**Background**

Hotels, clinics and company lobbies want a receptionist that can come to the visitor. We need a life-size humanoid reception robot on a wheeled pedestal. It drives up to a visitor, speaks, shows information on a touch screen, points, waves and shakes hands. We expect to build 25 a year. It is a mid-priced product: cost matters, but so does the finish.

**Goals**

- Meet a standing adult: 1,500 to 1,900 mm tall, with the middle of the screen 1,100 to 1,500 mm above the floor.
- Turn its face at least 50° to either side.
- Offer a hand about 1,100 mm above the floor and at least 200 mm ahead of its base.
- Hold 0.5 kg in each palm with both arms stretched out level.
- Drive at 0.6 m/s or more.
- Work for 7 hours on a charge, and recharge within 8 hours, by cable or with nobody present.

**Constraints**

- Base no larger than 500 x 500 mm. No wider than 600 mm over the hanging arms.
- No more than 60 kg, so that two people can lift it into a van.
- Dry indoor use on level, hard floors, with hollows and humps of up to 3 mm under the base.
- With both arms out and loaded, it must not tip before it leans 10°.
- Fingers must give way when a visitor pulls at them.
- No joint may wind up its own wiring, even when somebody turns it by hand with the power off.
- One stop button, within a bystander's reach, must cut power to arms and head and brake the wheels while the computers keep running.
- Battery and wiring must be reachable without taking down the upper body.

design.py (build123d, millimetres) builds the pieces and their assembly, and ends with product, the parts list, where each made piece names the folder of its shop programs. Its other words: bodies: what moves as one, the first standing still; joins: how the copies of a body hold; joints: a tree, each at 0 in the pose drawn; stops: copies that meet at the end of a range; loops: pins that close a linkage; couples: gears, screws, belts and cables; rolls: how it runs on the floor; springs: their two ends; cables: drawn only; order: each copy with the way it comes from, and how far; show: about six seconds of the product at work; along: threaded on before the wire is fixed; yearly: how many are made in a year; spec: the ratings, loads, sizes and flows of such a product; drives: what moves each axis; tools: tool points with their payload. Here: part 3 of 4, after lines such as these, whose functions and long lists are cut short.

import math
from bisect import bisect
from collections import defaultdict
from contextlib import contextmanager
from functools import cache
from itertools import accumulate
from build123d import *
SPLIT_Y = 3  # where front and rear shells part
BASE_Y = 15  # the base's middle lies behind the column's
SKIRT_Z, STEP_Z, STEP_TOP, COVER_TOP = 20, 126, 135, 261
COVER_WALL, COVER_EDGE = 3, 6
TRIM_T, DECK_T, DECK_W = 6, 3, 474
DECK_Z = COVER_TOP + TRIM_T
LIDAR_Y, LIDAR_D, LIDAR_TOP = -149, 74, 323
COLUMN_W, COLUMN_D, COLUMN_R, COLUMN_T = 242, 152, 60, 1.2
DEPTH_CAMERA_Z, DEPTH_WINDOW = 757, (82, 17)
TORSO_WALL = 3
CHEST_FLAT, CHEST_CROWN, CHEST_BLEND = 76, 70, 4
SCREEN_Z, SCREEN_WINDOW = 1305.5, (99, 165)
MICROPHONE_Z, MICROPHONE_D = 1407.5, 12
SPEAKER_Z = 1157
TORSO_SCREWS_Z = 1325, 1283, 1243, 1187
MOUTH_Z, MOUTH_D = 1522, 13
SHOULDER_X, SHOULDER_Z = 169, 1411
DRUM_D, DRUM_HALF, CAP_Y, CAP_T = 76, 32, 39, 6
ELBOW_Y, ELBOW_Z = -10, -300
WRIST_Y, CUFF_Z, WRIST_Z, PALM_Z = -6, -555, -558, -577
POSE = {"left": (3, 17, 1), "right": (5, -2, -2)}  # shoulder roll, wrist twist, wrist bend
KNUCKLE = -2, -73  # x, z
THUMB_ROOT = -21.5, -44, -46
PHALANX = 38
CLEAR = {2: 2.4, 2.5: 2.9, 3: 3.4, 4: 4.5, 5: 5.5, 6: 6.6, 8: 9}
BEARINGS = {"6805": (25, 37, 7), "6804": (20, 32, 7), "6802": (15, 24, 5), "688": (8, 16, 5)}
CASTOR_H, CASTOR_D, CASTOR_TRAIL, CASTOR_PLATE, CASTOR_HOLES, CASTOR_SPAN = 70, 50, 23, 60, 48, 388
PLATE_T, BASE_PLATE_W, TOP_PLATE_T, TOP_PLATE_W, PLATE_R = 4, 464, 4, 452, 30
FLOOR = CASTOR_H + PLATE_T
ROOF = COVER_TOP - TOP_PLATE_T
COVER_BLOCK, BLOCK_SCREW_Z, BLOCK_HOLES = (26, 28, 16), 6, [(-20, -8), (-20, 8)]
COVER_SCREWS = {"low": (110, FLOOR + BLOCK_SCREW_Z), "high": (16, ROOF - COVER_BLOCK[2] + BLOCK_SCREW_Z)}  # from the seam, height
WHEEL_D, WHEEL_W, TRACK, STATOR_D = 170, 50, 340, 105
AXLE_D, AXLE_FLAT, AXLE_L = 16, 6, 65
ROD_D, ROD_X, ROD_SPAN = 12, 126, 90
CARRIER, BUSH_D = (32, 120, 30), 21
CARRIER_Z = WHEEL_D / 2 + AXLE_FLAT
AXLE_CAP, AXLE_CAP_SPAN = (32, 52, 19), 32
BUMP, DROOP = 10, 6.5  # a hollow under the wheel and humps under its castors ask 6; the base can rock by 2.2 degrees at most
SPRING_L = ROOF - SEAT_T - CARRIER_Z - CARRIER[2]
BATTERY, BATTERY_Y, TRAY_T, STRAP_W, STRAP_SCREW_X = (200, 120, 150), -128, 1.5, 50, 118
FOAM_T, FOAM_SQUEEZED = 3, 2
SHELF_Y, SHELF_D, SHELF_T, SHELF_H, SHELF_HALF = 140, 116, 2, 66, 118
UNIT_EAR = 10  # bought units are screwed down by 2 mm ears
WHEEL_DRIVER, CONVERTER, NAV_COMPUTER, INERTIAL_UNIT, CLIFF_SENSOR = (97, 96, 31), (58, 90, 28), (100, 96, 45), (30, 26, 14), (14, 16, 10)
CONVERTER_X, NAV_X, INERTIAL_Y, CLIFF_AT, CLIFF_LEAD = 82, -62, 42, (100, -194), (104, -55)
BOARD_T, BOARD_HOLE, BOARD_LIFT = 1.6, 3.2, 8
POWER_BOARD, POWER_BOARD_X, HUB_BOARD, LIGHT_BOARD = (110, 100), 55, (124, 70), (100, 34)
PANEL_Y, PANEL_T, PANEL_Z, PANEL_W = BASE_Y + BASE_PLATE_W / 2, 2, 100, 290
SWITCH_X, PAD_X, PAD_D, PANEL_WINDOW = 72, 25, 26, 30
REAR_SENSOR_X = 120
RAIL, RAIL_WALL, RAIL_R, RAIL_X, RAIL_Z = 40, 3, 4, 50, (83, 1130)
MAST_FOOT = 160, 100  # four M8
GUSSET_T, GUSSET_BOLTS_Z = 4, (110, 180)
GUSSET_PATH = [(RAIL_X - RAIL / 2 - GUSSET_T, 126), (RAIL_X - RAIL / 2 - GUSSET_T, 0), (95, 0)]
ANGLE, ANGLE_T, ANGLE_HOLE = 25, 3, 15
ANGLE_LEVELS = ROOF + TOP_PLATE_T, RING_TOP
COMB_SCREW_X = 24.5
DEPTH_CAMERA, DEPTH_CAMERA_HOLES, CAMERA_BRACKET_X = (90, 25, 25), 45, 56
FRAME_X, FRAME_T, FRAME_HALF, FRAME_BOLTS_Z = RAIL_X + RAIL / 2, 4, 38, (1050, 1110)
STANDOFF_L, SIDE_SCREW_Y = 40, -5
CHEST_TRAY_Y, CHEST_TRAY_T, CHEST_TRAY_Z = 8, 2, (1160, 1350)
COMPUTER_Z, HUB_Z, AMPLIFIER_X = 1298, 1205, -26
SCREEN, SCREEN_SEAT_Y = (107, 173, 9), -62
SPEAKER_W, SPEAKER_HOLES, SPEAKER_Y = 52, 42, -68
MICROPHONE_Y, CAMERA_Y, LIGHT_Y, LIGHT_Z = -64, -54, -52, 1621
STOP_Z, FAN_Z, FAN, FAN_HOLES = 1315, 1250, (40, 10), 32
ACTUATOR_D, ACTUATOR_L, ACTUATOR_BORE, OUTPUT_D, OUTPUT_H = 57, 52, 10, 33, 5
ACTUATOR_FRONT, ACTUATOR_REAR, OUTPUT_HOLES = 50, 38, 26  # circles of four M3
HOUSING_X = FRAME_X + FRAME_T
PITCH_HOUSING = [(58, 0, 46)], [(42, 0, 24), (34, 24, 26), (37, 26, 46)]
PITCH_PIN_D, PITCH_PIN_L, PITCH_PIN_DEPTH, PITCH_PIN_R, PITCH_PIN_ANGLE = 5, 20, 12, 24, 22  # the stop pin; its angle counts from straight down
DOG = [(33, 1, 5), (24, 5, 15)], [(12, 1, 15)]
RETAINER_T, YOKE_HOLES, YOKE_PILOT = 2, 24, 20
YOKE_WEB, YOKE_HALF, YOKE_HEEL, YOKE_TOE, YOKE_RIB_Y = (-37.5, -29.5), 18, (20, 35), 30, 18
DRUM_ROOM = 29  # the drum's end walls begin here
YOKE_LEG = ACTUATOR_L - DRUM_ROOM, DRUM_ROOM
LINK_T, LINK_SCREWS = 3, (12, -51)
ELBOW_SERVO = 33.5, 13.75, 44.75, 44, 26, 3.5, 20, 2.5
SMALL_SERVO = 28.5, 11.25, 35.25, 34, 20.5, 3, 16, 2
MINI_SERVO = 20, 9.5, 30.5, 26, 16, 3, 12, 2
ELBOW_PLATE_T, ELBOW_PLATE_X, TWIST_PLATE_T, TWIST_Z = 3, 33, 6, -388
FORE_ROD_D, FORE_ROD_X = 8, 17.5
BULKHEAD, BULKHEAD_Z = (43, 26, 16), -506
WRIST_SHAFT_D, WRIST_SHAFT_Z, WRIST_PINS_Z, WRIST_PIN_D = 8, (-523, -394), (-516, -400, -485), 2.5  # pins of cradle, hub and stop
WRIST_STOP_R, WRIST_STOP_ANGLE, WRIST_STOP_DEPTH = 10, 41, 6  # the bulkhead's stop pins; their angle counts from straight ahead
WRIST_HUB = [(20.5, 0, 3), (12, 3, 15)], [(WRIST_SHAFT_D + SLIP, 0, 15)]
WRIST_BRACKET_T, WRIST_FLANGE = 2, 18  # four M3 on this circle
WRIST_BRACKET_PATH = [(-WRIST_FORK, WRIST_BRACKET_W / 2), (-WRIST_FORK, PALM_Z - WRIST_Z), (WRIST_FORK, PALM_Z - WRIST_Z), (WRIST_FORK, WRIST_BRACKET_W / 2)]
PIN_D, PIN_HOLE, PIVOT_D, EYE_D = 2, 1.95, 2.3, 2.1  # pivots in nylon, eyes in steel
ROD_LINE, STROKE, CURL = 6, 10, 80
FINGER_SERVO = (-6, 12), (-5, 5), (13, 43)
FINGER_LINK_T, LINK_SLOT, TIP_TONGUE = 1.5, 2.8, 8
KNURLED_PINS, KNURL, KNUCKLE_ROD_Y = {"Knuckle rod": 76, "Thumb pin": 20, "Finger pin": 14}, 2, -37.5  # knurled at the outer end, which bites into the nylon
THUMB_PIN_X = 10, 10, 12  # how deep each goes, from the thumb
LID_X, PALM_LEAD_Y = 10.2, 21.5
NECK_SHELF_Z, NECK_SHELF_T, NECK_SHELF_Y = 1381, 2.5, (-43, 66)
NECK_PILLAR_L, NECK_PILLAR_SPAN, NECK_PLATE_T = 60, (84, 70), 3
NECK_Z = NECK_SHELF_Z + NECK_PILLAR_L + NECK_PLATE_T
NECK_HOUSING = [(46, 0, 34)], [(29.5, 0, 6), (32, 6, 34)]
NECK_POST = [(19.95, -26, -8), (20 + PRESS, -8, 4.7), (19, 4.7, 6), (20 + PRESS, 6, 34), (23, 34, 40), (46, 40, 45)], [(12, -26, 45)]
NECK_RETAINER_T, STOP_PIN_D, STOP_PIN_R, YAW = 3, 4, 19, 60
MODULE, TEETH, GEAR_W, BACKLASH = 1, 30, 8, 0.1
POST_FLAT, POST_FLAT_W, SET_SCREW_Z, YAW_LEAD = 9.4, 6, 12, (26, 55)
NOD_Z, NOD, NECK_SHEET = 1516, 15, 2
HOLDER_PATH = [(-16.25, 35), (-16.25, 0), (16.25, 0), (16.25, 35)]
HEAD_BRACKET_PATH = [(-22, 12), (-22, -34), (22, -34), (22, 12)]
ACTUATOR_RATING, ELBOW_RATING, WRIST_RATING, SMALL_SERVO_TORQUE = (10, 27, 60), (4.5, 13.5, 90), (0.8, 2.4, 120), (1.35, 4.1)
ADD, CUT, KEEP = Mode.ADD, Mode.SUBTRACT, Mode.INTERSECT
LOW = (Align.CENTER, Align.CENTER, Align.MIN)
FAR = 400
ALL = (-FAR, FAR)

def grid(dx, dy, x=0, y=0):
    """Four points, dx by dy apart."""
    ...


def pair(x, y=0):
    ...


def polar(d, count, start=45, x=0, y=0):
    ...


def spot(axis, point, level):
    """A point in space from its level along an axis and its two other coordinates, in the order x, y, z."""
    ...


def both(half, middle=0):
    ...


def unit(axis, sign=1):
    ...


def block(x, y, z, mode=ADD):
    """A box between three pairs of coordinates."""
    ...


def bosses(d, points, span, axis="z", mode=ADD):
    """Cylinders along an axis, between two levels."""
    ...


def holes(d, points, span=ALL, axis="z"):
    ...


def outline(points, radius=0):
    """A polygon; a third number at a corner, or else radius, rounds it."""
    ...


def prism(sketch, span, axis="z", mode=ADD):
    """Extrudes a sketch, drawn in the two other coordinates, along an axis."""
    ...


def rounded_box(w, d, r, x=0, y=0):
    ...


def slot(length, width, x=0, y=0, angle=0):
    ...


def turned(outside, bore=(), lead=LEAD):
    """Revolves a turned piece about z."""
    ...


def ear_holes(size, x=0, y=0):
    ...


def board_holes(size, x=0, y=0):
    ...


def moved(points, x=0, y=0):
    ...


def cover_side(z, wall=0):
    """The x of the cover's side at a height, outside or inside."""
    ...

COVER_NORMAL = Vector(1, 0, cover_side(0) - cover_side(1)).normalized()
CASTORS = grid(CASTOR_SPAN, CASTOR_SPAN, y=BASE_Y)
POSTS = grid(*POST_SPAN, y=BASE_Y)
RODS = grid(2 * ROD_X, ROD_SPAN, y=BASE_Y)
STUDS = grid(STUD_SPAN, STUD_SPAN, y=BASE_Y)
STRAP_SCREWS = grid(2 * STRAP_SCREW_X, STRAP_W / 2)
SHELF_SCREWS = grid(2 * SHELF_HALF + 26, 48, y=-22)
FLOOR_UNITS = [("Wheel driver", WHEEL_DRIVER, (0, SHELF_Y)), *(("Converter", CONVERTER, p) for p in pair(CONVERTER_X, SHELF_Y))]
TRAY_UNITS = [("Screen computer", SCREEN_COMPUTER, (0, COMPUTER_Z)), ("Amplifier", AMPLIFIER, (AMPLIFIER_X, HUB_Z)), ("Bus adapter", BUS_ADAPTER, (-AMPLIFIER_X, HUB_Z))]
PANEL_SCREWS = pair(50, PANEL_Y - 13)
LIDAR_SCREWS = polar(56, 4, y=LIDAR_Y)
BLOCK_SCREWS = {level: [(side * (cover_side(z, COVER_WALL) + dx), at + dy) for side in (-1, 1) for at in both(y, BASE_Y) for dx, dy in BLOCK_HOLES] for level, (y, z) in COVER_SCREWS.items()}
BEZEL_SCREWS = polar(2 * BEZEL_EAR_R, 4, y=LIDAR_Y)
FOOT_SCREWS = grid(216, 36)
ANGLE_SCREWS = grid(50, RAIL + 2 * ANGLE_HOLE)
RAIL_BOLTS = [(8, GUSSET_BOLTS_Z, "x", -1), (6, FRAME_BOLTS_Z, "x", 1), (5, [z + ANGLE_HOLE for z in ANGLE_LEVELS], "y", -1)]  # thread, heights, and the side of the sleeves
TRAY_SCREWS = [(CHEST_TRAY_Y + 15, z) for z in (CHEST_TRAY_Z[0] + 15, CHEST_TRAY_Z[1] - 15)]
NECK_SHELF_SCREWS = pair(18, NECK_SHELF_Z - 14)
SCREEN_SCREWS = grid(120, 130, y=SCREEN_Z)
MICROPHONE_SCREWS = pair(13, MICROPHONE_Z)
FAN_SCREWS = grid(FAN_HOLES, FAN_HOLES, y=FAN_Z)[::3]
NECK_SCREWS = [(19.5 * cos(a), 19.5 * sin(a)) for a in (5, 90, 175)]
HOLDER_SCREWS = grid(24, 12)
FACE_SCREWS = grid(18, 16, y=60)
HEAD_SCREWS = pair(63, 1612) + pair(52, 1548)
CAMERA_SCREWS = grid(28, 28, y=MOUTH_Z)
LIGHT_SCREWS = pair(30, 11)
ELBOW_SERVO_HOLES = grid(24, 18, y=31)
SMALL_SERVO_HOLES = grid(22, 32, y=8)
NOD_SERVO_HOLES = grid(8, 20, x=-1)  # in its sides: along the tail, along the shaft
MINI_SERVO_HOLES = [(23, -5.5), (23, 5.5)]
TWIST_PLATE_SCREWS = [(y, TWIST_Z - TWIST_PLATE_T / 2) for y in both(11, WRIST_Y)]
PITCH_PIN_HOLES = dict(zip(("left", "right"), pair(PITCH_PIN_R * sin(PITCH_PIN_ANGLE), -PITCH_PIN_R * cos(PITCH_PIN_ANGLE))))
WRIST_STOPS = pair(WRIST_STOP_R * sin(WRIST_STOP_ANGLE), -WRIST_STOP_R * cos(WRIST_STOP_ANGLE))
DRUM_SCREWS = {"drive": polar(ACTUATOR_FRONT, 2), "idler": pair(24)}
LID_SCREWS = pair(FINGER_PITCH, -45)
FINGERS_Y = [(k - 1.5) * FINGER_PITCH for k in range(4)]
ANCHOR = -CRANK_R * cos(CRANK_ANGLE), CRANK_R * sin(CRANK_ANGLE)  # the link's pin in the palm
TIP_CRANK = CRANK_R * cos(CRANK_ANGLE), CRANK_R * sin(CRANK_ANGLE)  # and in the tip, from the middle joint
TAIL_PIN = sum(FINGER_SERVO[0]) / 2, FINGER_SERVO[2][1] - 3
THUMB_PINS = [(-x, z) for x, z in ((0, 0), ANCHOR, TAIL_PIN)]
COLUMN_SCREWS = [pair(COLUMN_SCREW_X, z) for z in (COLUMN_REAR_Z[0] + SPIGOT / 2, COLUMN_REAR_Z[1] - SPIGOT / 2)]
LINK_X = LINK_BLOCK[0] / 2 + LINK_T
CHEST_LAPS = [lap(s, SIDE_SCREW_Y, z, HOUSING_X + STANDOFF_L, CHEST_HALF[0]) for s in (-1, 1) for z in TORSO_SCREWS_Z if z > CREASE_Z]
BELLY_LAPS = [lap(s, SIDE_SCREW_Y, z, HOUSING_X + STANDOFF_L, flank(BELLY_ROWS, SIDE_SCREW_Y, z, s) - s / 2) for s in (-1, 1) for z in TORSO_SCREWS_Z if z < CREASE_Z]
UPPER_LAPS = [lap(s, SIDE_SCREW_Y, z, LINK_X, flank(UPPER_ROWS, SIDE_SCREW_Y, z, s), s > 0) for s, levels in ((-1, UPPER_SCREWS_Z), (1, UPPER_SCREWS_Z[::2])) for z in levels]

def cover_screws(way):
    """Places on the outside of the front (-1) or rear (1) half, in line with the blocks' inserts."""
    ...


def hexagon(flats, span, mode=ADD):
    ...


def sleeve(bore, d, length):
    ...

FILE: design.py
def make_castor_plate():
    with BuildPart() as plate:
        prism(rounded_box(CASTOR_PLATE, CASTOR_PLATE, 5), (-2, 0))
        turned([(9.6, -14, -12.2), (8, -12.2, -5.8), (36, -5.8, -2)], lead=0)  # upper race and king pin
        holes(6.2, grid(CASTOR_HOLES, CASTOR_HOLES))
    return plate.part


def make_castor_fork():
    axle = -CASTOR_TRAIL, CASTOR_D / 2 - CASTOR_H
    with BuildPart() as fork:
        with BuildSketch() as side:
            with Locations(axle):
                Circle(8)
            with Locations((0, -14)):
                Rectangle(40, 8)
            make_hull()
        prism(side.sketch, both(14.5), "y")
        block(ALL, both(12.5), (-FAR, -12), CUT)
        bosses(40, [(0, 0)], (-10, -6))
        holes(8.2, [(0, 0)])
        bosses(6, [axle], both(14.5), "y")
        for side in (-1, 1):
            bosses(10, [axle], (side * 14.5, side * 18.4), "y")
    return fork.part


def make_castor_wheel():
    axle = [(-CASTOR_TRAIL, CASTOR_D / 2 - CASTOR_H)]
    with BuildPart() as wheel:
        bosses(CASTOR_D, axle, both(10), "y")
        fillet(wheel.edges().filter_by(GeomType.CIRCLE), 3)
        bosses(15, axle, both(12.3), "y")
        holes(6.2, axle, axis="y")
    return wheel.part


def make_hub_axle():
    with BuildPart() as axle:
        bosses(AXLE_D, [(0, 0)], (-AXLE_L, 15), "x")
        bosses(STATOR_D, [(0, 0)], both(15), "x")
        block((-AXLE_L, -WHEEL_W / 2 - 1), ALL, (AXLE_FLAT, FAR), CUT)
    return axle.part


def make_hub_wheel():
    with BuildPart() as wheel:
        bosses(WHEEL_D, [(0, 0)], both(WHEEL_W / 2), "x")
        fillet(wheel.edges().filter_by(GeomType.CIRCLE), 12)
        for side in (-1, 1):
            holes(WHEEL_D - 44, [(0, 0)], (side * (WHEEL_W / 2 - 3), side * FAR), "x")
        holes(AXLE_D + 0.1, [(0, 0)], (-FAR, 0), "x")
        holes(STATOR_D + 1, [(0, 0)], both(15.1), "x")
    return wheel.part


def make_battery():
    w, d, h = BATTERY
    with BuildPart() as battery:
        Box(w, d, h, align=LOW)
        fillet(battery.edges(), 4)
        block(both(5, 88), (d / 2, d / 2 + 6), both(9, h - 20))  # XT60 socket
    return battery.part


def make_unit(size, m):
    """A boxed electronic unit on two ears, with cooling fins and a row of sockets on top."""
    w, d, h = size
    with BuildPart() as box:
        prism(rounded_box(w, d + 2 * UNIT_EAR, 2), (0, 2))
        prism(rounded_box(w, d, 2), (2, h - 3))
        block(both(w / 2 - 3), (-d / 2 + 1, -d / 2 + 9), (h - 3, h))
        for k in range(int(w // 12) if w > 50 else 0):
            block(both(1, (k - (w // 12 - 1) / 2) * 11), (-d / 2 + 14, d / 2 - 2), (h - 3, h))
        holes(CLEAR[m], ear_holes(size))
    return box.part


def make_lidar():
    height = LIDAR_TOP - ROOF - TOP_PLATE_T
    with BuildPart() as lidar:
        turned([(LIDAR_D, 0, 33), (LIDAR_D - 2, 33, 34), (LIDAR_D, 34, height)], lead=0.5)
        with BuildPart(mode=Mode.PRIVATE) as window:
            prism(slot(58, 15, y=height - 18), (-FAR, 0), "y")
            holes(LIDAR_D - 4, [(0, 0)])
        add(window.part, mode=CUT)
        holes(3, moved(LIDAR_SCREWS, y=-LIDAR_Y), (0, 7))
    return lidar.part


def make_depth_camera():
    w, d, h = DEPTH_CAMERA
    with BuildPart() as camera:
        prism(slot(w, h), (0, d), "y")
        for x, lens in ((-33, 8), (-13, 11), (17, 8), (33, 6)):
            holes(lens, [(x, 0)], (0, 1), "y")
        holes(3, pair(DEPTH_CAMERA_HOLES / 2), (d - 5, d), "y")
    return camera.part


def make_screen():
    w, h, t = SCREEN
    with BuildPart() as screen:
        block(both(w / 2), (0, 3), both(h / 2))
        block(both(w / 2 - 2), (3, t), both(h / 2 - 3))
        block(both(30), (t, t + 6), both(45))  # its driver
    return screen.part


def make_microphone():
    with BuildPart() as microphone:
        block(both(18), (0, BOARD_T), both(7))
        bosses(MICROPHONE_D - 0.4, [(0, 0)], (-9, 0), "y")
        holes(2.4, moved(MICROPHONE_SCREWS, y=-MICROPHONE_Z), axis="y")
    return microphone.part


def make_face_camera():
    with BuildPart() as camera:
        block(both(16.5), (0, BOARD_T), both(16.5))
        block(both(8), (-9, 0), both(8))
        bosses(MOUTH_D - 0.4, [(0, 0)], (-23, 0), "y")
        holes(7, [(0, 0)], (-23, -22), "y")
        holes(2.4, moved(CAMERA_SCREWS, y=-MOUTH_Z), axis="y")
    return camera.part


def make_speaker():
    with BuildPart() as speaker:
        prism(rounded_box(SPEAKER_W, SPEAKER_W, 5), (0, 1))
        revolve(Plane.XZ * outline([(0, 8), (23, 0), (23.5, 0), (23.5, 4), (15, 19), (20, 19), (20, 33), (0, 33)]), Axis.Z)
        with Locations((0, 0, 0)):
            Cone(23, 0, 8, align=LOW, mode=CUT)
        holes(CLEAR[3], grid(SPEAKER_HOLES, SPEAKER_HOLES))
    return speaker.part


def make_fan_frame():
    w, t = FAN
    with BuildPart() as frame:
        prism(rounded_box(w, w, 3), (0, t))
        holes(w - 2.6, [(0, 0)])
        bosses(21, [(0, 0)], (0, 2))
        block(both(w / 2 - 1), both(1), (0, 2))
        bosses(3, [(0, 0)], (2, t - 2))
        holes(3.5, grid(FAN_HOLES, FAN_HOLES))
    return frame.part


def make_fan_rotor():
    with BuildPart() as rotor:
        bosses(21, [(0, 0)], (2.2, FAN[1] - 0.5))
        with Locations(*[Rot(0, 0, k * 360 / 7) * Pos(13.5, 0, 6) * Rot(50, 0, 0) for k in range(7)]):
            Box(8, 8, 0.8)
        holes(3.1, [(0, 0)], (0, FAN[1] - 1.8))
    return rotor.part


def make_stop_button_body():
    with BuildPart() as button:
        turned([(22, -13, 0), (29.5, 0, 11)], lead=0)
        holes(18.3, [(0, 0)], (5, 11))
    return button.part


def make_stop_button_head():
    with BuildPart() as head:
        bosses(40, [(0, 0)], (20, 39))
        fillet(head.edges().group_by(Axis.Z)[-1], 9.5)
        bosses(18, [(0, 0)], (10, 20))
    return head.part


def make_stop_button_nut():
    return sleeve(22, 29, 6)


def make_stop_button_contacts():
    with BuildPart() as contacts:
        block(both(15), both(19), (-47, -10))
        holes(22, [(0, 0)], (-13, 0))
    return contacts.part


def make_switch_body():
    with BuildPart() as switch:
        turned([(19.8, -14, 0), (23, 0, 2)], lead=0)
        prism(outline([(9.9, -PANEL_T), (10.4, -PANEL_T), (9.9, -12), (-9.9, -12), (-10.4, -PANEL_T), (-9.9, -PANEL_T)]), both(2), "y")  # sprung wings
        Sphere(8.5, mode=CUT)
        for y in both(3.5):
            block(both(2.4), both(0.4, y), (-22, -14))
    return switch.part


def make_switch_rocker():
    with BuildPart() as rocker:
        Sphere(8.3)
        with Locations(Rot(10, 0, 0)):
            Box(20, 20, 8, mode=KEEP)
    return rocker.part


def make_distance_sensor():
    with BuildPart() as sensor:
        turned([(17.8, -14, 0), (22, 0, 2), (16, 2, 8)], lead=0)
        prism(outline([(8.9, -PANEL_T), (9.4, -PANEL_T), (8.9, -10), (-8.9, -10), (-9.4, -PANEL_T), (-8.9, -PANEL_T)]), both(2), "y")  # sprung wings
    return sensor.part


def make_charging_socket():
    with BuildPart() as socket:
        turned([(16, -7.5, -2.5), (19, -2.5, 0), (16, 0, 11.5)], lead=0)
        holes(13.2, [(0, 0)], (2, 12))
        bosses(2, pair(3.8), (-12, 9))
    return socket.part


def make_charging_socket_nut():
    with BuildPart() as nut:
        hexagon(18, (0, 2))
        holes(16, [(0, 0)])
    return nut.part


def make_actuator_case():
    with BuildPart() as case:
        turned([(ACTUATOR_D, -ACTUATOR_L, 0)], [(ACTUATOR_BORE, -ACTUATOR_L, 0)], lead=0.6)
        block(both(8), (-ACTUATOR_D / 2 - 2.5, -ACTUATOR_BORE), (4 - ACTUATOR_L, 12 - ACTUATOR_L))  # power and CAN sockets
        holes(OUTPUT_D + 0.1, [(0, 0)], (-8.1, 0))
        holes(3, polar(ACTUATOR_FRONT, 4), (-9, 0))
        holes(3, polar(ACTUATOR_REAR, 4), (-ACTUATOR_L, 6 - ACTUATOR_L))
    return case.part


def make_actuator_output():
    with BuildPart() as output:
        turned([(OUTPUT_D, -8, OUTPUT_H)], [(ACTUATOR_BORE, -8, OUTPUT_H)])
        holes(3, polar(OUTPUT_HOLES, 4), (OUTPUT_H - 7, OUTPUT_H))
    return output.part


def make_servo_case(size, face_holes=(), side_holes=(), m=2.5):
    """Its shaft is z and its tail +y."""
    w, nose, tail, t = size[:4]
    with BuildPart() as case:
        prism(rounded_box(w, nose + tail, 3, y=(tail - nose) / 2), both(t / 2))
        holes(8.1, [(0, 0)])
        for side in (-1, 1):
            if face_holes:
                holes(m, face_holes, (side * t / 2, side * (t / 2 - 5)))
            if side_holes:
                holes(m, side_holes, (side * w / 2, side * (w / 2 - 5)), "x")
    return case.part


def make_servo_horn(size, idler, count=4):
    """The output horn; an idler turns with it on the other side."""
    t, d, h, circle, m = size[3:]
    with BuildPart() as horn:
        bosses(8, [(0, 0)], (1 - t / 2 - idler * 2, t / 2 + 1))
        for side in (1, -1)[: 1 + idler]:
            bosses(d, [(0, 0)], (side * (t / 2 + 0.1), side * (t / 2 + h)))
            if count == 2:
                holes(3, [(0, 0)], (side * (t / 2 - 3), side * FAR))
        holes(m, polar(circle, count, 45 if count == 4 else 0))
    return horn.part


def make_finger_servo_case():
    with BuildPart() as case:
        block(*FINGER_SERVO)
        block(both(2.1, ROD_LINE), both(1.2), (0, FINGER_SERVO[2][0] + 18), CUT)
        holes(PIN_D + 0.1, [TAIL_PIN], axis="y")
    return case.part


def make_finger_servo_rod():
    with BuildPart() as rod:
        block(both(2, ROD_LINE), both(1.1), (STROKE / 2, FINGER_SERVO[2][0] + 17.9))
        bosses(4.8, [(ROD_LINE, STROKE / 2)], both(1.1), "y")
        holes(PIN_D, [(ROD_LINE, STROKE / 2)], axis="y")
    return rod.part


# ---------------------------------------------------------------- assembly bench
PLACES, BODIES, FASTENERS = defaultdict(list), defaultdict(list), {}
STEPS, JOINS, JOINTS, STOPS, LOOPS, COUPLES, DRIVES, TOOLS, SPRINGS, WHEELS, CABLES = [[]], [], [], [], [], [], [], [], [], [], []
HERE = Location()
UP, DOWN, FRONT, BACK, OUT, IN = (0, 0, 1), (0, 0, -1), (0, -1, 0), (0, 1, 0), (1, 0, 0), (-1, 0, 0)
SIDES = {"left": 1, "right": -1}
# Screws in tapped metal go in with medium threadlocker; bolts take nuts with a nylon insert
STANDARDS = {"Cap": "ISO4762 M", "Button": "ISO7380 M", "Countersunk": "ISO10642 M", "Set": "ISO4026 M", "Tapping": "TAPPING "}


def facing(origin, z_dir, x_dir):
    return Plane(origin, x_dir, z_dir).location


def standing(points, level, axis="z", out=1):
    """Places on a face that looks toward out."""
    return [facing(spot(axis, p, level), unit(axis, out), OUT if axis != "x" else BACK) for p in points]


def handed(side):
    """Turns what is drawn for the left side to the right."""
    return Rot(0, 0, 90 - 90 * side)


def join(how, base, *names):
    JOINS.extend([name, base, how] for name in names)


def copies(name, piece):
    return [place * piece for place in PLACES[name]]


class Link:
    """A body that moves as one, and a frame in which to place its pieces."""

    def __init__(self, name, frame=HERE):
        self.name, self.frame = name, frame

    def at(self, place, name=None):
        return Link(name or self.name, self.frame * place)

    def point(self, *p):
        return [round(v, 4) for v in (self.frame * Pos(*p)).position]

    def way(self, *d):
        return [round(v, 6) for v in (self.frame * Pos(*d)).position - self.frame.position]

    def copy(self, piece, place=HERE):
        PLACES[piece].append(self.frame * place)
        BODIES[self.name].append(name := f"{piece}-{len(PLACES[piece])}")
        return name

    def step(self, names, way=None, travel=60):
        STEPS[-1].append({"put": names, "from": self.way(*way), "travel": travel} if way else {"put": names})
        return names

    def put(self, piece, place=HERE, way=None, travel=60):
        return self.step([self.copy(piece, place)], way, travel)[0]

    def put_all(self, piece, places, way, travel=60):
        return self.step([self.copy(piece, place) for place in places], way, travel)

    @contextmanager
    def group(self, name, way, travel):
        """What is built aside, and then comes in as one."""
        STEPS.append([])
        yield
        steps = STEPS.pop()
        STEPS[-1].append({"group": name, "steps": steps})
        self.step(["@" + name], way, travel)

    def screws(self, kind, m, length, points, level, axis="z", out=1):
        piece = f"{kind} screw {'' if kind == 'Tapping' else 'M'}{m}x{length}"
        FASTENERS[piece] = {"bought": f"{STANDARDS[kind]}{m}x{length}", "finish": "blackened steel" if kind != "Button" else "stainless steel"}
        return self.put_all(piece, standing(points, level, axis, out), unit(axis, out), length + 4)

    def nuts(self, m, points, level, axis="z", out=1):
        FASTENERS[f"Nut M{m}"] = {"bought": f"ISO10511 M{m}"}
        return self.put_all(f"Nut M{m}", standing(points, level, axis, out), unit(axis, out), 16)

    def clinch_nuts(self, m, points, level, axis, out, sheet):
        FASTENERS[f"Clinch nut M{m}"] = {"bought": f"CLINCH M{m}"}
        join("press", sheet, *self.put_all(f"Clinch nut M{m}", standing(points, level, axis, out), unit(axis, out), 6))

    def pins(self, d, length, points, level, axis, into, out=1):
        """Pins that are pressed in from the side toward out, down to that level."""
        FASTENERS[f"Pin {d}x{length}"] = {"bought": f"ISO2338 {d}x{length}"}
        join("press", into, *self.put_all(f"Pin {d}x{length}", standing(points, level, axis, out), unit(axis, out), length + 8))

    def bearing(self, size, place, shaft, way, travel=60):
        """A ball bearing whose outer ring is this link's, and whose inner ring is the shaft's."""
        for ring in ("inner", "outer"):
            FASTENERS[f"Bearing {size} {ring} ring"] = {"bought": f"BEARING {size}"}
        return self.step([self.at(place, shaft.name).copy(f"Bearing {size} inner ring"), self.copy(f"Bearing {size} outer ring", place)], way, travel)

    def motor(self, name, place, output, way=None, travel=60, turned_by=HERE):
        """A bought drive: its case on this link, its output on another."""
        return self.step([self.copy(f"{name} case", place), self.at(place * turned_by, output.name).copy(f"{name} output")], way, travel)

    def joint(self, name, moves, at, axis, span=None, kind="hinge", **more):
        JOINTS.append({"name": name, "type": kind, "on": self.name, "moves": moves.name, "at": self.point(*at), "axis": self.way(*axis), **({"range": list(span)} if span else {}), **more})
        return name


def drive(joint, by, rated, peak, speed):
    DRIVES.append({"joint": joint, "by": by, "rated": rated, "peak": peak, "speed": speed, "brake": False})


frame = Link("frame")


# ---------------------------------------------------------------- base
def fit_castors():
    for k, (x, y) in enumerate(CASTORS, 1):
        castor = frame.at(Pos(x, y, CASTOR_H) * Rot(0, 0, -90))
        fork, wheel = castor.at(HERE, f"castor fork {k}"), castor.at(HERE, f"castor wheel {k}")
        tyre = castor.step([castor.copy("Castor plate"), fork.copy("Castor fork"), wheel.copy("Castor wheel")], DOWN)[2]
        frame.screws("Button", 6, 14, grid(CASTOR_HOLES, CASTOR_HOLES, x, y), CASTOR_H - 2, out=-1)
        frame.nuts(6, grid(CASTOR_HOLES, CASTOR_HOLES, x, y), FLOOR)
        castor.joint(f"castor {k} swivel", fork, (0, 0, 0), UP)
        WHEELS.append([fork.joint(f"castor {k} wheel", wheel, (-CASTOR_TRAIL, 0, CASTOR_D / 2 - CASTOR_H), BACK), tyre])

def fit_drive_wheel(name, side):
    fixed = frame.at(Pos(0, BASE_Y, 0) * handed(side))
    carrier, wheel = fixed.at(HERE, f"{name} wheel carrier"), fixed.at(HERE, f"{name} wheel")
    rods, hub, top = [(ROD_X, y) for y in both(ROD_SPAN / 2)], (TRACK / 2, 0, WHEEL_D / 2), CARRIER_Z + CARRIER[2]
    fixed.put_all("Guide rod", standing(rods, FLOOR), UP)
    fixed.screws("Cap", 6, 16, rods, CASTOR_H, out=-1)
    collars = fixed.put_all("Droop collar", standing(rods, FLOOR), UP, 200)
    with carrier.group(f"{name} drive wheel", UP, 260):
        block_ = carrier.put("Wheel carrier", Pos(ROD_X, 0, CARRIER_Z))
        bushes = carrier.put_all("Ball bush", standing(rods, CARRIER_Z), UP)
        motor = carrier.motor("Hub motor", Pos(hub), wheel, OUT, 80)
        carrier.put("Axle cap", Pos(ROD_X, 0, WHEEL_D / 2), DOWN)
        carrier.screws("Cap", 8, 30, [(ROD_X, y) for y in both(AXLE_CAP_SPAN / 2)], CARRIER_Z - 0.3 - AXLE_CAP[2], out=-1)
    join("glue", block_, *bushes)  # retaining compound
    springs = fixed.put_all("Wheel spring", standing(rods, top), UP, 150)
    seats = fixed.put_all("Spring seat", standing(rods, top), UP, 150)
    SPRINGS.extend({"copy": spring, "from": [carrier.name, fixed.point(*rod, top)], "to": [fixed.name, fixed.point(*rod, top + SPRING_L)]} for spring, rod in zip(springs, rods))
    slide = fixed.joint(f"{name} suspension", carrier, (ROD_X, 0, CARRIER_Z), UP, (-DROOP, BUMP), "slide")  # on a level floor it stands at 0; it droops only into a dip
    STOPS.extend([{"joint": slide, "at": -DROOP, "between": [block_, collars[0]]}, {"joint": slide, "at": BUMP, "between": [bushes[0], seats[0]]}])
    WHEELS.insert(0, [carrier.joint(f"{name} wheel", wheel, hub, (side, 0, 0)), motor[1]])
    drive(f"{name} wheel", motor, 5, 15, 470)


def fit_unit(link, piece, size, at, m, level, length=6):
    """A boxed unit, screwed by its ears to a plate that looks toward +z."""
    link.put(piece, Pos(*at, level), UP)
    link.screws("Cap", m, length, ear_holes(size, *at), level + 2)


def fit_board(link, piece, size, at, level, sheet):
    """A board on standoffs that are pressed through a 2 mm sheet."""
    points = board_holes(size, *at)
    join("press", sheet, *link.put_all("Board standoff", standing(points, level - SHELF_T), DOWN, 14))
    link.put(piece, Pos(*at, level + BOARD_LIFT), UP)
    link.screws("Button", 3, 6, points, level + BOARD_LIFT + BOARD_T)


def fit_cover_blocks(level, plate, out):
    y, z = COVER_SCREWS[level]
    for k, (side, at) in enumerate((side, at) for side in (1, -1) for at in both(y, BASE_Y)):
        seat = frame.at(Pos(side * cover_side(z, COVER_WALL), at, z) * handed(side))
        with seat.group(f"{level} cover block {k + 1}", OUT, 40):
            join("press", seat.put("Cover block"), seat.put("Insert M4", facing((0, 0, 0), COVER_NORMAL, BACK), COVER_NORMAL, 12))  # melted in
    frame.screws("Cap", 4, 20, BLOCK_SCREWS[level], plate + out * COVER_BLOCK[2], out=out)


def close_base():
    cover = frame.at(Pos(0, BASE_Y, 0))
    for piece, way in (("Base cover front", -1), ("Base cover rear", 1)):
        cover.put(piece, HERE, (0, way, 0), 240)
        for place in cover_screws(way):
            cover.at(place).screws("Button", 4, 10, [(0, 0)], 0)


def fit_mast_rail(name, side):
    mast = frame.at(handed(side))
    bolts = [(0, z) for z in GUSSET_BOLTS_Z]
    with mast.group(f"{name} mast rail", UP, 260):
        rail = mast.at(Pos(RAIL_X, 0, 0))
        rail.put("Mast rail")
        for _, levels, axis, out in RAIL_BOLTS:
            rail.put_all("Rail sleeve", standing([(0, z) for z in levels], out * (RAIL_WALL - RAIL / 2), axis, out), unit(axis, out))
        mast.put("Gusset", Pos(0, 0, FLOOR), IN)
        mast.screws("Cap", 8, 55, bolts, GUSSET_PATH[0][0], "x", -1)
        mast.nuts(8, bolts, FRAME_X, "x")
    mast.screws("Cap", 8, 20, grid(*MAST_FOOT)[2:], FLOOR + GUSSET_T)
    mast.nuts(8, grid(*MAST_FOOT)[2:], CASTOR_H, out=-1)


def fit_mast_angles(level, *screw):
    bolts = pair(RAIL_X, level + ANGLE_HOLE)
    frame.put_all("Mast angle", [handed(side) * Pos(0, RAIL / 2, level) for side in (1, -1)], UP, RAIL_Z[1] - level + 10)
    frame.screws("Cap", 5, 55, bolts, -RAIL / 2 - ANGLE_T, "y", -1)
    frame.nuts(5, bolts, RAIL / 2 + ANGLE_T, "y")
    frame.screws(*screw, ANGLE_SCREWS, level + ANGLE_T)
    frame.put("Cable comb", Pos(0, 0, level + ANGLE_HOLE), UP, 30)
    frame.screws("Tapping", 2.9, 13, pair(COMB_SCREW_X, level + ANGLE_HOLE), RAIL / 2 + ANGLE_T, "y")


def fit_rear_panel():
    switch, pads = frame.at(facing((-SWITCH_X, PANEL_Y, PANEL_Z), BACK, OUT)), pair(PAD_X, PANEL_Z)
    rocker = switch.at(HERE, "rocker")
    with frame.group("rear panel", BACK, 60):
        panel = frame.put("Rear panel")
        join("snap", panel, switch.step([switch.copy("Main switch"), rocker.copy("Main switch rocker")], UP)[0])
        join("snap", panel, *frame.put_all("Distance sensor", standing(pair(REAR_SENSOR_X, PANEL_Z), PANEL_Y, "y"), BACK))
        frame.put("Charging socket", facing((SWITCH_X, PANEL_Y - PANEL_T, PANEL_Z), BACK, OUT), FRONT)
        frame.put("Charging socket nut", facing((SWITCH_X, PANEL_Y, PANEL_Z), BACK, OUT), BACK)
        frame.put_all("Docking pad", standing(pads, PANEL_Y + 6, "y"), BACK)
        frame.screws("Countersunk", 4, 20, pads, PANEL_Y + 10, "y")
        frame.nuts(4, pads, PANEL_Y - PANEL_T, "y", -1)
    frame.screws("Cap", 4, 8, PANEL_SCREWS, FLOOR + 4)
    switch.joint("main switch", rocker, (0, 0, 0), IN, (0, 20))


def build_base():
    join("glue", frame.put("Base plate", Pos(0, 0, CASTOR_H)), *frame.put_all("Cable bush", standing(pair(*CLIFF_LEAD), FLOOR), UP, 10))
    fit_castors()
    for at in pair(*CLIFF_AT):
        fit_unit(frame.at(facing((*at, CASTOR_H), DOWN, OUT)), "Cliff sensor", CLIFF_SENSOR, (0, 0), 3, 0, 5)
    fit_unit(frame, "Inertial unit", INERTIAL_UNIT, (0, INERTIAL_Y), 3, FLOOR)
    for piece, size, at in FLOOR_UNITS:
        fit_unit(frame, piece, size, at, 4, FLOOR)
    fit_rear_panel()
    with frame.group("base electronics", UP, 80):
        shelf = frame.put("Electronics shelf", Pos(0, SHELF_Y, FLOOR))
        frame.clinch_nuts(4, ear_holes(NAV_COMPUTER, NAV_X, SHELF_Y), FLOOR + SHELF_H, "z", -1, shelf)
        fit_board(frame, "Power board", POWER_BOARD, (POWER_BOARD_X, SHELF_Y), FLOOR + SHELF_H + SHELF_T, shelf)
        fit_unit(frame, "Navigation computer", NAV_COMPUTER, (NAV_X, SHELF_Y), 4, FLOOR + SHELF_H + SHELF_T)
    frame.screws("Cap", 4, 6, moved(SHELF_SCREWS, y=SHELF_Y), FLOOR + SHELF_T)
    for name, side in SIDES.items():
        fit_mast_rail(name, side)
        fit_drive_wheel(name, side)
    frame.put("Battery tray", Pos(0, BATTERY_Y, FLOOR), UP)
    pack = frame.at(Pos(0, BATTERY_Y, FLOOR + TRAY_T))
    pack.put("Battery", HERE, UP, 170)
    with pack.group("battery strap", UP, 170):
        join("glue", pack.put("Battery strap"), pack.put("Battery foam", Pos(0, 0, BATTERY[2] + FOAM_SQUEEZED - FOAM_T), DOWN))
    pack.screws("Cap", 4, 8, STRAP_SCREWS, TRAY_T)
    fit_cover_blocks("low", FLOOR, 1)
    frame.put_all("Post", standing(POSTS, FLOOR), UP)
    frame.screws("Cap", 6, 16, POSTS, CASTOR_H, out=-1)
    over_mast = RAIL_Z[1]
    with frame.group("top plate", UP, over_mast):
        frame.put("Top plate", Pos(0, 0, ROOF))
        lidar = frame.put("Lidar", Pos(0, LIDAR_Y, ROOF + TOP_PLATE_T), UP)
        frame.screws("Cap", 3, 8, LIDAR_SCREWS, ROOF, out=-1)
        fit_cover_blocks("high", ROOF, -1)
    frame.screws("Button", 6, 14, POSTS + RODS, ROOF + TOP_PLATE_T)
    fit_mast_angles(ANGLE_LEVELS[0], "Cap", 4, 8)
    with frame.group("deck", UP, over_mast):
        deck = frame.put("Deck", Pos(0, 0, DECK_Z))
        join("weld", deck, *frame.put_all("Weld stud", standing(STUDS, DECK_Z, out=-1), DOWN))
        frame.put("Deck trim", Pos(0, 0, COVER_TOP), DOWN)
    frame.nuts(4, STUDS, ROOF, out=-1)
    frame.put("Column foot", HERE, UP, over_mast)
    frame.screws("Cap", 4, 8, FOOT_SCREWS, COVER_TOP + 4)
    frame.put("Lidar bezel", Pos(0, LIDAR_Y, DECK_Z), UP, 70)
    frame.screws("Countersunk", 3, 12, BEZEL_SCREWS, DECK_Z + DECK_T)
    join("glue", lidar, frame.put("Lidar cap", Pos(0, LIDAR_Y, LIDAR_TOP - 2), UP))


def build_column():
    lens = -COLUMN_D / 2 + COLUMN_T + 0.5
    with frame.group("depth camera", FRONT, 60):
        frame.put("Camera bracket", Pos(0, 0, DEPTH_CAMERA_Z))
        frame.put("Depth camera", Pos(0, lens, DEPTH_CAMERA_Z), FRONT)
        frame.screws("Cap", 3, 8, pair(DEPTH_CAMERA_HOLES / 2, DEPTH_CAMERA_Z), lens + DEPTH_CAMERA[1] + 4, "y")
    frame.screws("Cap", 3, 8, pair(CAMERA_BRACKET_X, DEPTH_CAMERA_Z), -RAIL / 2 - 4, "y", -1)
    frame.put("Column front", HERE, UP, RAIL_Z[1])
    frame.put("Waist ring", HERE, UP, 200)
    fit_mast_angles(ANGLE_LEVELS[1], "Tapping", 3.9, 13)


def close_column():
    frame.put("Column rear", Rot(0, 0, 180), BACK, 90)
    frame.screws("Tapping", 2.9, 9.5, COLUMN_SCREWS[0] + COLUMN_SCREWS[1], COLUMN_D / 2, "y")


# ---------------------------------------------------------------- chest, neck and head
def shoulder_link(name, side):
    return frame.at(Pos(side * SHOULDER_X, 0, SHOULDER_Z) * handed(side), f"{name} shoulder")


def fit_pitch_drive(name, side):
    outward = frame.at(handed(side))
    fixed = outward.at(facing((HOUSING_X, 0, SHOULDER_Z), OUT, BACK))
    shaft, bolts = fixed.at(HERE, f"{name} shoulder"), [(0, z) for z in FRAME_BOLTS_Z]
    with outward.group(f"{name} chest plate", OUT, 90):
        frame.put("Chest plate", Pos(side * (FRAME_X + FRAME_T / 2) - FRAME_T / 2, 0, 0))
        frame.put_all("Shell standoff", standing([(SIDE_SCREW_Y, z) for z in TORSO_SCREWS_Z], side * HOUSING_X, "x", side), (side, 0, 0), 12)
        motor = fixed.motor("Shoulder actuator", Pos(0, 0, -FRAME_T) * Rot(0, 0, -90 * side), shaft, DOWN)
        shaft.put("Drive dog", HERE, UP)
        shaft.screws("Cap", 3, 10, polar(OUTPUT_HOLES, 4), DOG[0][0][2])
        with fixed.group(f"{name} pitch bearing", UP, 70):
            spindle = shaft.put("Pitch shaft")
            fixed.put("Pitch retainer", Pos(0, 0, PITCH_HOUSING[0][0][2]), DOWN)
            seat = PITCH_HOUSING[1][-1]
            outer = fixed.bearing("6805", Pos(0, 0, seat[2] - BEARINGS["6805"][2]), shaft, DOWN)
            fixed.put("Pitch spacer", Pos(0, 0, seat[1] + BEARINGS["6805"][2]), DOWN)
            inner = fixed.bearing("6805", Pos(0, 0, seat[1]), shaft, DOWN)
            join("snap", spindle, shaft.put("Circlip 25", Pos(0, 0, seat[1] - 1.2) * Rot(0, 0, 90), DOWN))
            housing = fixed.put("Pitch housing", HERE, DOWN)  # the outer rings slide in, and the retainer clamps them
            join("press", housing, fixed.put("Pitch stop pin", Pos(*PITCH_PIN_HOLES[name], PITCH_HOUSING[0][0][2] - PITCH_PIN_DEPTH), UP, 30))
        fixed.screws("Cap", 3, 60, polar(ACTUATOR_FRONT, 4), PITCH_HOUSING[0][0][2] + RETAINER_T)
    outward.screws("Cap", 6, 55, bolts, HOUSING_X, "x")
    outward.nuts(6, bolts, RAIL_X - RAIL / 2, "x", -1)
    join("press", spindle, outer[0], inner[0])
    drive(frame.joint(f"{name} shoulder pitch", shaft, (side * SHOULDER_X, 0, SHOULDER_Z), IN, (-40, 180)), motor, *ACTUATOR_RATING)


def fit_chest_tray():
    front, back = frame.at(facing((0, CHEST_TRAY_Y, 0), FRONT, OUT)), frame.at(facing((0, CHEST_TRAY_Y + CHEST_TRAY_T, 0), BACK, IN))
    with frame.group("chest electronics", BACK, 90):
        tray = frame.put("Chest tray")
        for side in (-1, 1):
            frame.clinch_nuts(4, TRAY_SCREWS, side * (FRAME_X - CHEST_TRAY_T), "x", -side, tray)
        frame.clinch_nuts(3, [p for _, size, at in TRAY_UNITS for p in ear_holes(size, *at)], CHEST_TRAY_Y + CHEST_TRAY_T, "y", 1, tray)
        fit_board(back, "Hub board", HUB_BOARD, (0, HUB_Z), 0, tray)
        for piece, size, at in TRAY_UNITS:
            fit_unit(front, piece, size, at, 3, 0)
    for side in (-1, 1):
        frame.screws("Cap", 4, 8, TRAY_SCREWS, side * HOUSING_X, "x", side)


neck, head = Link("neck"), Link("head")


def build_neck():
    under, gear_z, pillars = NECK_SHELF_Z - NECK_SHELF_T, NECK_Z + NECK_POST[0][0][1], grid(*NECK_PILLAR_SPAN)
    pinion = frame.at(Pos(0, MODULE * TEETH, 0), "neck pinion")
    with frame.group("neck shelf", BACK, 130):
        shelf = frame.put("Neck shelf", Pos(0, 0, NECK_SHELF_Z))
        for side in (-1, 1):
            frame.clinch_nuts(4, NECK_SHELF_SCREWS, side * (FRAME_X - NECK_SHELF_T), "x", -side, shelf)
        join("glue", shelf, frame.put("Cable bush", Pos(*YAW_LEAD, NECK_SHELF_Z), UP, 10))
        motor = frame.motor("Small servo", Pos(0, MODULE * TEETH, NECK_SHELF_Z + SMALL_SERVO[3] / 2), pinion, UP)
        frame.screws("Cap", 2.5, 6, moved(SMALL_SERVO_HOLES, y=MODULE * TEETH), under, out=-1)
        driver = pinion.put("Neck pinion", Pos(0, 0, gear_z) * Rot(0, 0, 90), UP)
        pinion.screws("Cap", 2, 10, polar(SMALL_SERVO[6], 4), gear_z + GEAR_W)
    for side in (-1, 1):
        frame.screws("Cap", 4, 10, NECK_SHELF_SCREWS, side * HOUSING_X, "x", side)
    frame.put_all("Neck pillar", standing(pillars, NECK_SHELF_Z), UP)
    frame.screws("Cap", 4, 10, pillars, under, out=-1)
    fixed, post = frame.at(Pos(0, 0, NECK_Z)), neck.at(Pos(0, 0, NECK_Z))
    (_, low, high), width, top = NECK_HOUSING[1][-1], BEARINGS["6804"][2], NECK_POST[0][-1][2]
    with fixed.group("neck", UP, 60):
        spindle = post.put("Neck post")
        post.pins(STOP_PIN_D, 10, [(0, -STOP_PIN_R)], top - 10, "z", spindle)
        fixed.put("Neck retainer", Pos(0, 0, high), DOWN, 80)
        upper = fixed.bearing("6804", Pos(0, 0, high - width), post, DOWN, 80)
        fixed.put("Neck spacer", Pos(0, 0, low + width), DOWN)
        lower = fixed.bearing("6804", Pos(0, 0, low), post, DOWN)
        join("snap", spindle, post.put("Circlip 20", Pos(0, 0, low - 1.2), DOWN))
        fixed.put("Neck housing", HERE, DOWN, 80)
        fixed.put("Neck plate", HERE, DOWN)
        fixed.screws("Countersunk", 3, 40, NECK_SCREWS, -NECK_PLATE_T, out=-1)
        gear = neck.put("Neck gear", Pos(0, 0, gear_z), DOWN)
        neck.screws("Set", 3, 4, [(0, gear_z + SET_SCREW_Z)], -POST_FLAT - 4, "y", -1)
    fixed.screws("Cap", 4, 10, pillars, 0)
    join("press", spindle, upper[0], lower[0])
    frame.joint("neck yaw", neck, (0, 0, NECK_Z), UP, (-YAW, YAW))
    frame.joint("neck pinion", pinion, (0, MODULE * TEETH, gear_z), UP, (-YAW, YAW))
    COUPLES.append({"follows": "neck pinion", "drive": "neck yaw", "ratio": -1, "between": [driver, gear]})
    drive("neck yaw", motor, 1.25, 3.8, 60)  # after the gears' loss
    join("glue", post.put("Servo holder", Pos(0, 0, top), UP), post.put("Cable bush", Pos(0, 0, top + NECK_SHEET), UP))
    post.screws("Button", 3, 6, HOLDER_SCREWS, top + NECK_SHEET)
    motor = neck.motor("Nod servo", facing((0, 0, NOD_Z), OUT, BACK), head, UP)
    for side in (-1, 1):
        neck.screws("Button", 2.5, 6, [(x, NOD_Z + z) for z, x in NOD_SERVO_HOLES], side * HOLDER_PATH[-1][0], "y", side)
    head.put("Head bracket", Pos(0, 0, NOD_Z), FRONT)
    for side in (-1, 1):
        head.screws("Cap", 2, 4, polar(SMALL_SERVO[6], 4, y=NOD_Z), side * HEAD_BRACKET_PATH[-1][0], "x", side)
    drive(neck.joint("neck pitch", head, (0, 0, NOD_Z), OUT, (-NOD, NOD)), motor, *SMALL_SERVO_TORQUE, 45)


def fit_roll_drive(name, side):
    shoulder = shoulder_link(name, side)
    arm = shoulder.at(Rot(0, -POSE[name][0], 0), f"{name} upper arm")
    shoulder.put("Yoke", HERE, OUT)
    shoulder.screws("Countersunk", 4, 14, grid(YOKE_HOLES, YOKE_HOLES), YOKE_WEB[1], "x")
    motor = shoulder.motor("Shoulder actuator", facing((0, -DRUM_ROOM, 0), FRONT, OUT), arm, OUT, 80, Rot(0, 0, POSE[name][0]))
    shoulder.screws("Countersunk", 3, 10, polar(ACTUATOR_REAR, 4), YOKE_LEG[1], "y")
    for end, way in (("drive", -1), ("idler", 1)):
        shoulder.put(f"Drum {end} half", HERE, (0, way, 0))
        shoulder.screws("Countersunk", 3, 8, DRUM_SCREWS[end], way * DRUM_HALF, "y", way)
    drive(shoulder.joint(f"{name} shoulder roll", arm, (0, 0, 0), FRONT, (3 - POSE[name][0], 93 - POSE[name][0])), motor, *ACTUATOR_RATING)


def close_torso():
    inside = CHEST_FLAT - TORSO_WALL
    button, fan = frame.at(facing((0, CHEST_FLAT, STOP_Z), BACK, OUT)), frame.at(facing((0, inside - 5, FAN_Z), FRONT, OUT))
    mushroom, rotor = button.at(HERE, "stop button"), fan.at(HERE, "fan rotor")
    with frame.group("torso back", BACK, 160):
        join("glue", frame.put("Chest rear"), frame.put("Belly rear", HERE, DOWN))
        fan.step([fan.copy("Fan frame"), rotor.copy("Fan rotor")], UP)
        frame.screws("Tapping", 2.9, 16, FAN_SCREWS, inside - 5 - FAN[1], "y", -1)
        button.step([button.copy("Stop button"), mushroom.copy("Stop button head")], UP)
        button.put("Stop button nut", Pos(0, 0, -TORSO_WALL - 6), DOWN)
        button.put("Stop button contacts", HERE, DOWN)
    button.joint("stop button", mushroom, (0, 0, 0), DOWN, (0, 5), "slide")
    fan.joint("fan", rotor, (0, 0, 0), UP)
    with frame.group("torso front", FRONT, 160):
        join("glue", frame.put("Chest front"), frame.put("Belly front", HERE, DOWN))
        frame.put("Screen", Pos(0, -inside, SCREEN_Z), BACK)
        foam = frame.put("Screen foam", facing((0, SCREEN_SEAT_Y, SCREEN_Z), FRONT, OUT), BACK)
        join("glue", frame.put("Screen frame", facing((0, SCREEN_SEAT_Y + 2, SCREEN_Z), FRONT, OUT), BACK), foam)
        frame.screws("Tapping", 2.9, 9.5, SCREEN_SCREWS, SCREEN_SEAT_Y + 2, "y")
        frame.put("Microphone", Pos(0, MICROPHONE_Y, MICROPHONE_Z), BACK)
        frame.screws("Tapping", 2.2, 6.5, MICROPHONE_SCREWS, MICROPHONE_Y + BOARD_T, "y")
        frame.put("Speaker", facing((0, SPEAKER_Y, SPEAKER_Z), BACK, OUT), BACK)
        frame.screws("Tapping", 2.9, 9.5, grid(SPEAKER_HOLES, SPEAKER_HOLES, y=SPEAKER_Z), SPEAKER_Y + 1, "y")
    screw_laps(frame, CHEST_LAPS + BELLY_LAPS)


def screw_laps(link, laps, side=1, thread=3):
    """Each side screw is the shortest that reaches through its thread in the frame."""
    for y, z, inner, _, seat in laps:
        length = next(n for n in (6, 8, 10, 12, 14, 16, 20, 25) if n >= abs(seat - inner) + thread)
        link.screws("Button", 3, length, [(y, z)], side * seat, "x", side * math.copysign(1, seat))


def close_head():
    with head.group("face", FRONT, 110):
        join("glue", head.put("Face shell"), head.put("Visor", HERE, FRONT))
        head.put("Light board", facing((0, LIGHT_Y, LIGHT_Z), FRONT, OUT), BACK)
        head.screws("Tapping", 2.9, 9.5, moved(LIGHT_SCREWS, y=LIGHT_Z), LIGHT_Y, "y")
        head.put("Face camera", Pos(0, CAMERA_Y, MOUTH_Z), BACK)
        head.screws("Tapping", 2.2, 6.5, CAMERA_SCREWS, CAMERA_Y + BOARD_T, "y")
    head.screws("Tapping", 2.9, 9.5, moved(FACE_SCREWS, y=NOD_Z), HEAD_BRACKET_PATH[1][1] + NECK_SHEET, "y")
    head.put("Head rear", HERE, BACK, 110)
    head.screws("Tapping", 2.9, 13, HEAD_SCREWS, SPLIT_Y + 4, "y")


# ---------------------------------------------------------------- arms and hands
def arm_links(name, side):
    """Upper arm, forearm, wrist and hand."""
    roll, twist, bend = POSE[name]
    upper = frame.at(Pos(side * SHOULDER_X, 0, SHOULDER_Z) * Rot(0, -side * roll, 0), f"{name} upper arm")
    wrist = upper.at(Pos(0, WRIST_Y, 0) * Rot(0, 0, side * twist), f"{name} wrist")
    return upper, upper.at(HERE, f"{name} forearm"), wrist, wrist.at(Pos(0, 0, WRIST_Z) * Rot(0, -side * bend, 0), f"{name} hand")


def build_upper_arm(name, side):
    upper, fore, *_ = arm_links(name, side)
    elbow = 0, ELBOW_Y, ELBOW_Z
    upper.put("Link block")
    upper.put("Link plate", Pos(-LINK_X, 0, 0), IN)
    motor = upper.motor("Elbow servo", facing(elbow, OUT, BACK), fore, OUT)
    upper.put("Link plate", Pos(LINK_X - LINK_T, 0, 0), OUT)
    for way in (-1, 1):
        upper.screws("Button", 4, 10, pair(*LINK_SCREWS), way * LINK_X, "x", way)
        upper.screws("Button", 2.5, 6, moved(ELBOW_SERVO_HOLES, ELBOW_Y, ELBOW_Z), way * LINK_X, "x", way)
    upper.put(f"{name.title()} upper arm rear", HERE, BACK, 70)
    upper.put(f"{name.title()} upper arm front", HERE, FRONT, 70)
    screw_laps(upper, UPPER_LAPS, side)
    drive(upper.joint(f"{name} elbow", fore, elbow, IN, (0, 110)), motor, *ELBOW_RATING)


def build_forearm(name, side):
    upper, fore, wrist, hand = arm_links(name, side)
    _, twist, bend = POSE[name]
    low, rods, horn = TWIST_Z - TWIST_PLATE_T, pair(FORE_ROD_X, WRIST_Y), TWIST_Z - SMALL_SERVO[5]
    for way in (-1, 1):
        fore.put("Horn spacer", facing((way * (ELBOW_SERVO[3] / 2 + ELBOW_SERVO[5]), ELBOW_Y, ELBOW_Z), (way, 0, 0), BACK), (way, 0, 0), 10)
    with fore.group(f"{name} forearm link", DOWN, 60):
        fore.put("Twist plate", Pos(0, 0, low))
        fore.put_all("Forearm rod", standing(rods, BULKHEAD_Z + BULKHEAD[2]), DOWN)
        fore.screws("Cap", 3, 16, rods, TWIST_Z)
        twister = fore.motor("Small servo", facing((0, WRIST_Y, TWIST_Z + SMALL_SERVO[3] / 2), DOWN, IN), wrist, UP, 110, Rot(0, 0, -side * twist))
        fore.screws("Cap", 2.5, 10, moved(SMALL_SERVO_HOLES, y=WRIST_Y), low, out=-1)
        for way in (-1, 1):
            fore.put("Elbow plate", Pos(way * (ELBOW_PLATE_X - ELBOW_PLATE_T / 2) - ELBOW_PLATE_T / 2, 0, 0), (way, 0, 0))
            fore.screws("Button", 3, 8, TWIST_PLATE_SCREWS, way * ELBOW_PLATE_X, "x", way)
        with wrist.group(f"{name} wrist shaft", DOWN, 140):
            hub = wrist.put("Wrist hub", facing((0, 0, horn), DOWN, OUT))
            shaft = wrist.put("Wrist shaft", HERE, DOWN)
            wrist.pins(WRIST_PIN_D, 12, [(0, WRIST_PINS_Z[1])], -6, "y", hub)
        wrist.screws("Cap", 2, 5, polar(SMALL_SERVO[6], 4), horn - WRIST_HUB[0][0][2], out=-1)
        stop = wrist.put("Wrist stop", Pos(0, 0, WRIST_PINS_Z[2]) * Rot(0, 90 - 90 * side, 0), DOWN)  # after the hub's screws, whose way it would bar
        wrist.pins(WRIST_PIN_D, 12, [(0, WRIST_PINS_Z[2])], 6, "y", stop, -1)
        with fore.group(f"{name} bulkhead", DOWN, 60):
            bulkhead = fore.put("Bulkhead", Pos(0, WRIST_Y, BULKHEAD_Z))
            fore.at(Pos(0, WRIST_Y, 0)).pins(STOP_PIN_D, 10, WRIST_STOPS, BULKHEAD_Z + BULKHEAD[2] - WRIST_STOP_DEPTH, "z", bulkhead)
            rings = fore.bearing("688", Pos(0, WRIST_Y, BULKHEAD_Z), wrist, DOWN)
        fore.screws("Button", 3, 25, rods, BULKHEAD_Z, out=-1)
        wrist.pins(WRIST_PIN_D, 16, [(0, WRIST_PINS_Z[0])], -8, "y", wrist.put("Wrist cradle", HERE, DOWN))
        bender = wrist.motor("Wrist servo", facing((0, 0, WRIST_Z), FRONT, OUT), hand, DOWN, 60, Rot(0, 0, side * bend))
        for way in (-1, 1):
            wrist.screws("Cap", 2, 6, [(y, WRIST_Z + z) for z, y in MINI_SERVO_HOLES], way * (MINI_SERVO[0] / 2 + 3), "x", way)
    join("press", bulkhead, rings[1])
    join("press", shaft, rings[0])
    for way in (-1, 1):
        fore.screws("Cap", 2.5, 10, polar(ELBOW_SERVO[6], 4, 45, ELBOW_Y, ELBOW_Z), way * ELBOW_PLATE_X, "x", way)
    drive(fore.joint(f"{name} wrist twist", wrist, (0, WRIST_Y, TWIST_Z), (0, 0, side), (-90 - twist, 120 - twist)), twister, *SMALL_SERVO_TORQUE, 120)
    drive(wrist.joint(f"{name} wrist bend", hand, (0, 0, WRIST_Z), (0, -side, 0), (-30 - bend, 30 - bend)), bender, *WRIST_RATING)


def fit_finger(palm, name, tip_piece):
    """A finger with its servo, about its knuckle; it curls toward -x."""
    phalanx, tip, link, rod = (palm.at(HERE, f"{name} {part}") for part in ("phalanx", "tip", "link", "rod"))
    crank, drive_pin = (TIP_CRANK[0], TIP_CRANK[1] - PHALANX), (ROD_LINE, STROKE / 2)
    with palm.group(name, DOWN, 70):
        tip.put(tip_piece, Pos(0, 0, -PHALANX))
        bar = link.put("Finger link", facing((ANCHOR[0], FINGER_LINK_T / 2, ANCHOR[1]), FRONT, (crank[0] - ANCHOR[0], 0, -PHALANX)), UP)
        link.pins(PIN_D, TIP_TONGUE, [crank], -TIP_TONGUE / 2, "y", bar)
        join("press", phalanx.put("Phalanx", HERE, UP), *phalanx.put_all("Finger pin", standing([(0, -PHALANX)], -KNURLED_PINS["Finger pin"] / 2, "y"), BACK, 22))
        with palm.group(f"{name} servo", (ROD_LINE, 0, STROKE / 2), 20):
            motor = palm.motor("Finger servo", HERE, rod)
            rod.pins(PIN_D, 14, [drive_pin], -7, "y", motor[1])
    drive(palm.joint(name, rod, spot("y", drive_pin, 0), DOWN, (0, STROKE), "slide"), motor, 40, 70, 10)
    palm.joint(f"{name} knuckle", phalanx, (0, 0, 0), BACK, (0, CURL))
    phalanx.joint(f"{name} middle joint", tip, (0, 0, -PHALANX), BACK, (0, CURL + 5))
    palm.joint(f"{name} link", link, spot("y", ANCHOR, 0), BACK, (0, CURL + 5))
    LOOPS.append({"between": [phalanx.name, rod.name], "type": "slot", "at": palm.point(*spot("y", drive_pin, 0)), "axis": palm.way(*BACK), "along": palm.way(*spot("y", drive_pin, 0))})
    LOOPS.append({"between": [link.name, tip.name], "at": palm.point(*spot("y", crank, 0)), "axis": palm.way(*BACK)})


FINGERS = {"index": "Finger tip", "middle": "Long finger tip", "ring": "Finger tip", "little": "Short finger tip"}


def build_hand(name, side):
    hand = arm_links(name, side)[3]
    palm, (kx, kz), (tx, ty, tz) = hand.at(Pos(0, 0, PALM_Z - WRIST_Z)), KNUCKLE, THUMB_ROOT
    with hand.group(f"{name} hand", DOWN, 50):
        shell = palm.put(f"{name.title()} palm")
        join("press", shell, *palm.put_all("Insert M3", standing(polar(WRIST_FLANGE, 4), 0), UP, 10))  # melted in
        for (finger, tip), y in zip(FINGERS.items(), FINGERS_Y):
            fit_finger(palm.at(Pos(side * kx, y, kz) * handed(side)), f"{name} {finger}", tip)
        join("press", shell, *palm.put_all("Knuckle rod", standing([(side * (kx + x), kz + z) for x, z in ((0, 0), ANCHOR, TAIL_PIN)], KNUCKLE_ROD_Y, "y"), BACK, 84))
        fit_finger(palm.at(Pos(side * tx, ty, tz) * Rot(0, 0, -90)), f"{name} thumb", "Short finger tip")
        places = [standing([point], side * (tx + deep), "x", -side)[0] for point, deep in zip(moved(THUMB_PINS, ty, tz), THUMB_PIN_X)]
        join("press", shell, *palm.put_all("Thumb pin", places, (-side, 0, 0), 28))
        palm.at(handed(side)).put("Palm lid", HERE, OUT)
        palm.screws("Tapping", 2.2, 9.5, LID_SCREWS, side * (LID_X + 3), "x", side)
        hand.put("Wrist bracket", HERE, UP)
        palm.screws("Button", 3, 6, polar(WRIST_FLANGE, 4), WRIST_BRACKET_T)
    for way in (-1, 1):
        hand.screws("Button", 3, 6, [(0, 0)], way * WRIST_BRACKET_PATH[-1][0], "y", way)
        hand.screws("Cap", 2, 4, pair(MINI_SERVO[6] / 2), way * WRIST_BRACKET_PATH[-1][0], "y", way)
    TOOLS.append({"on": shell, "at": palm.point(-side * 12, 0, -50), "payload_kg": 0.5})
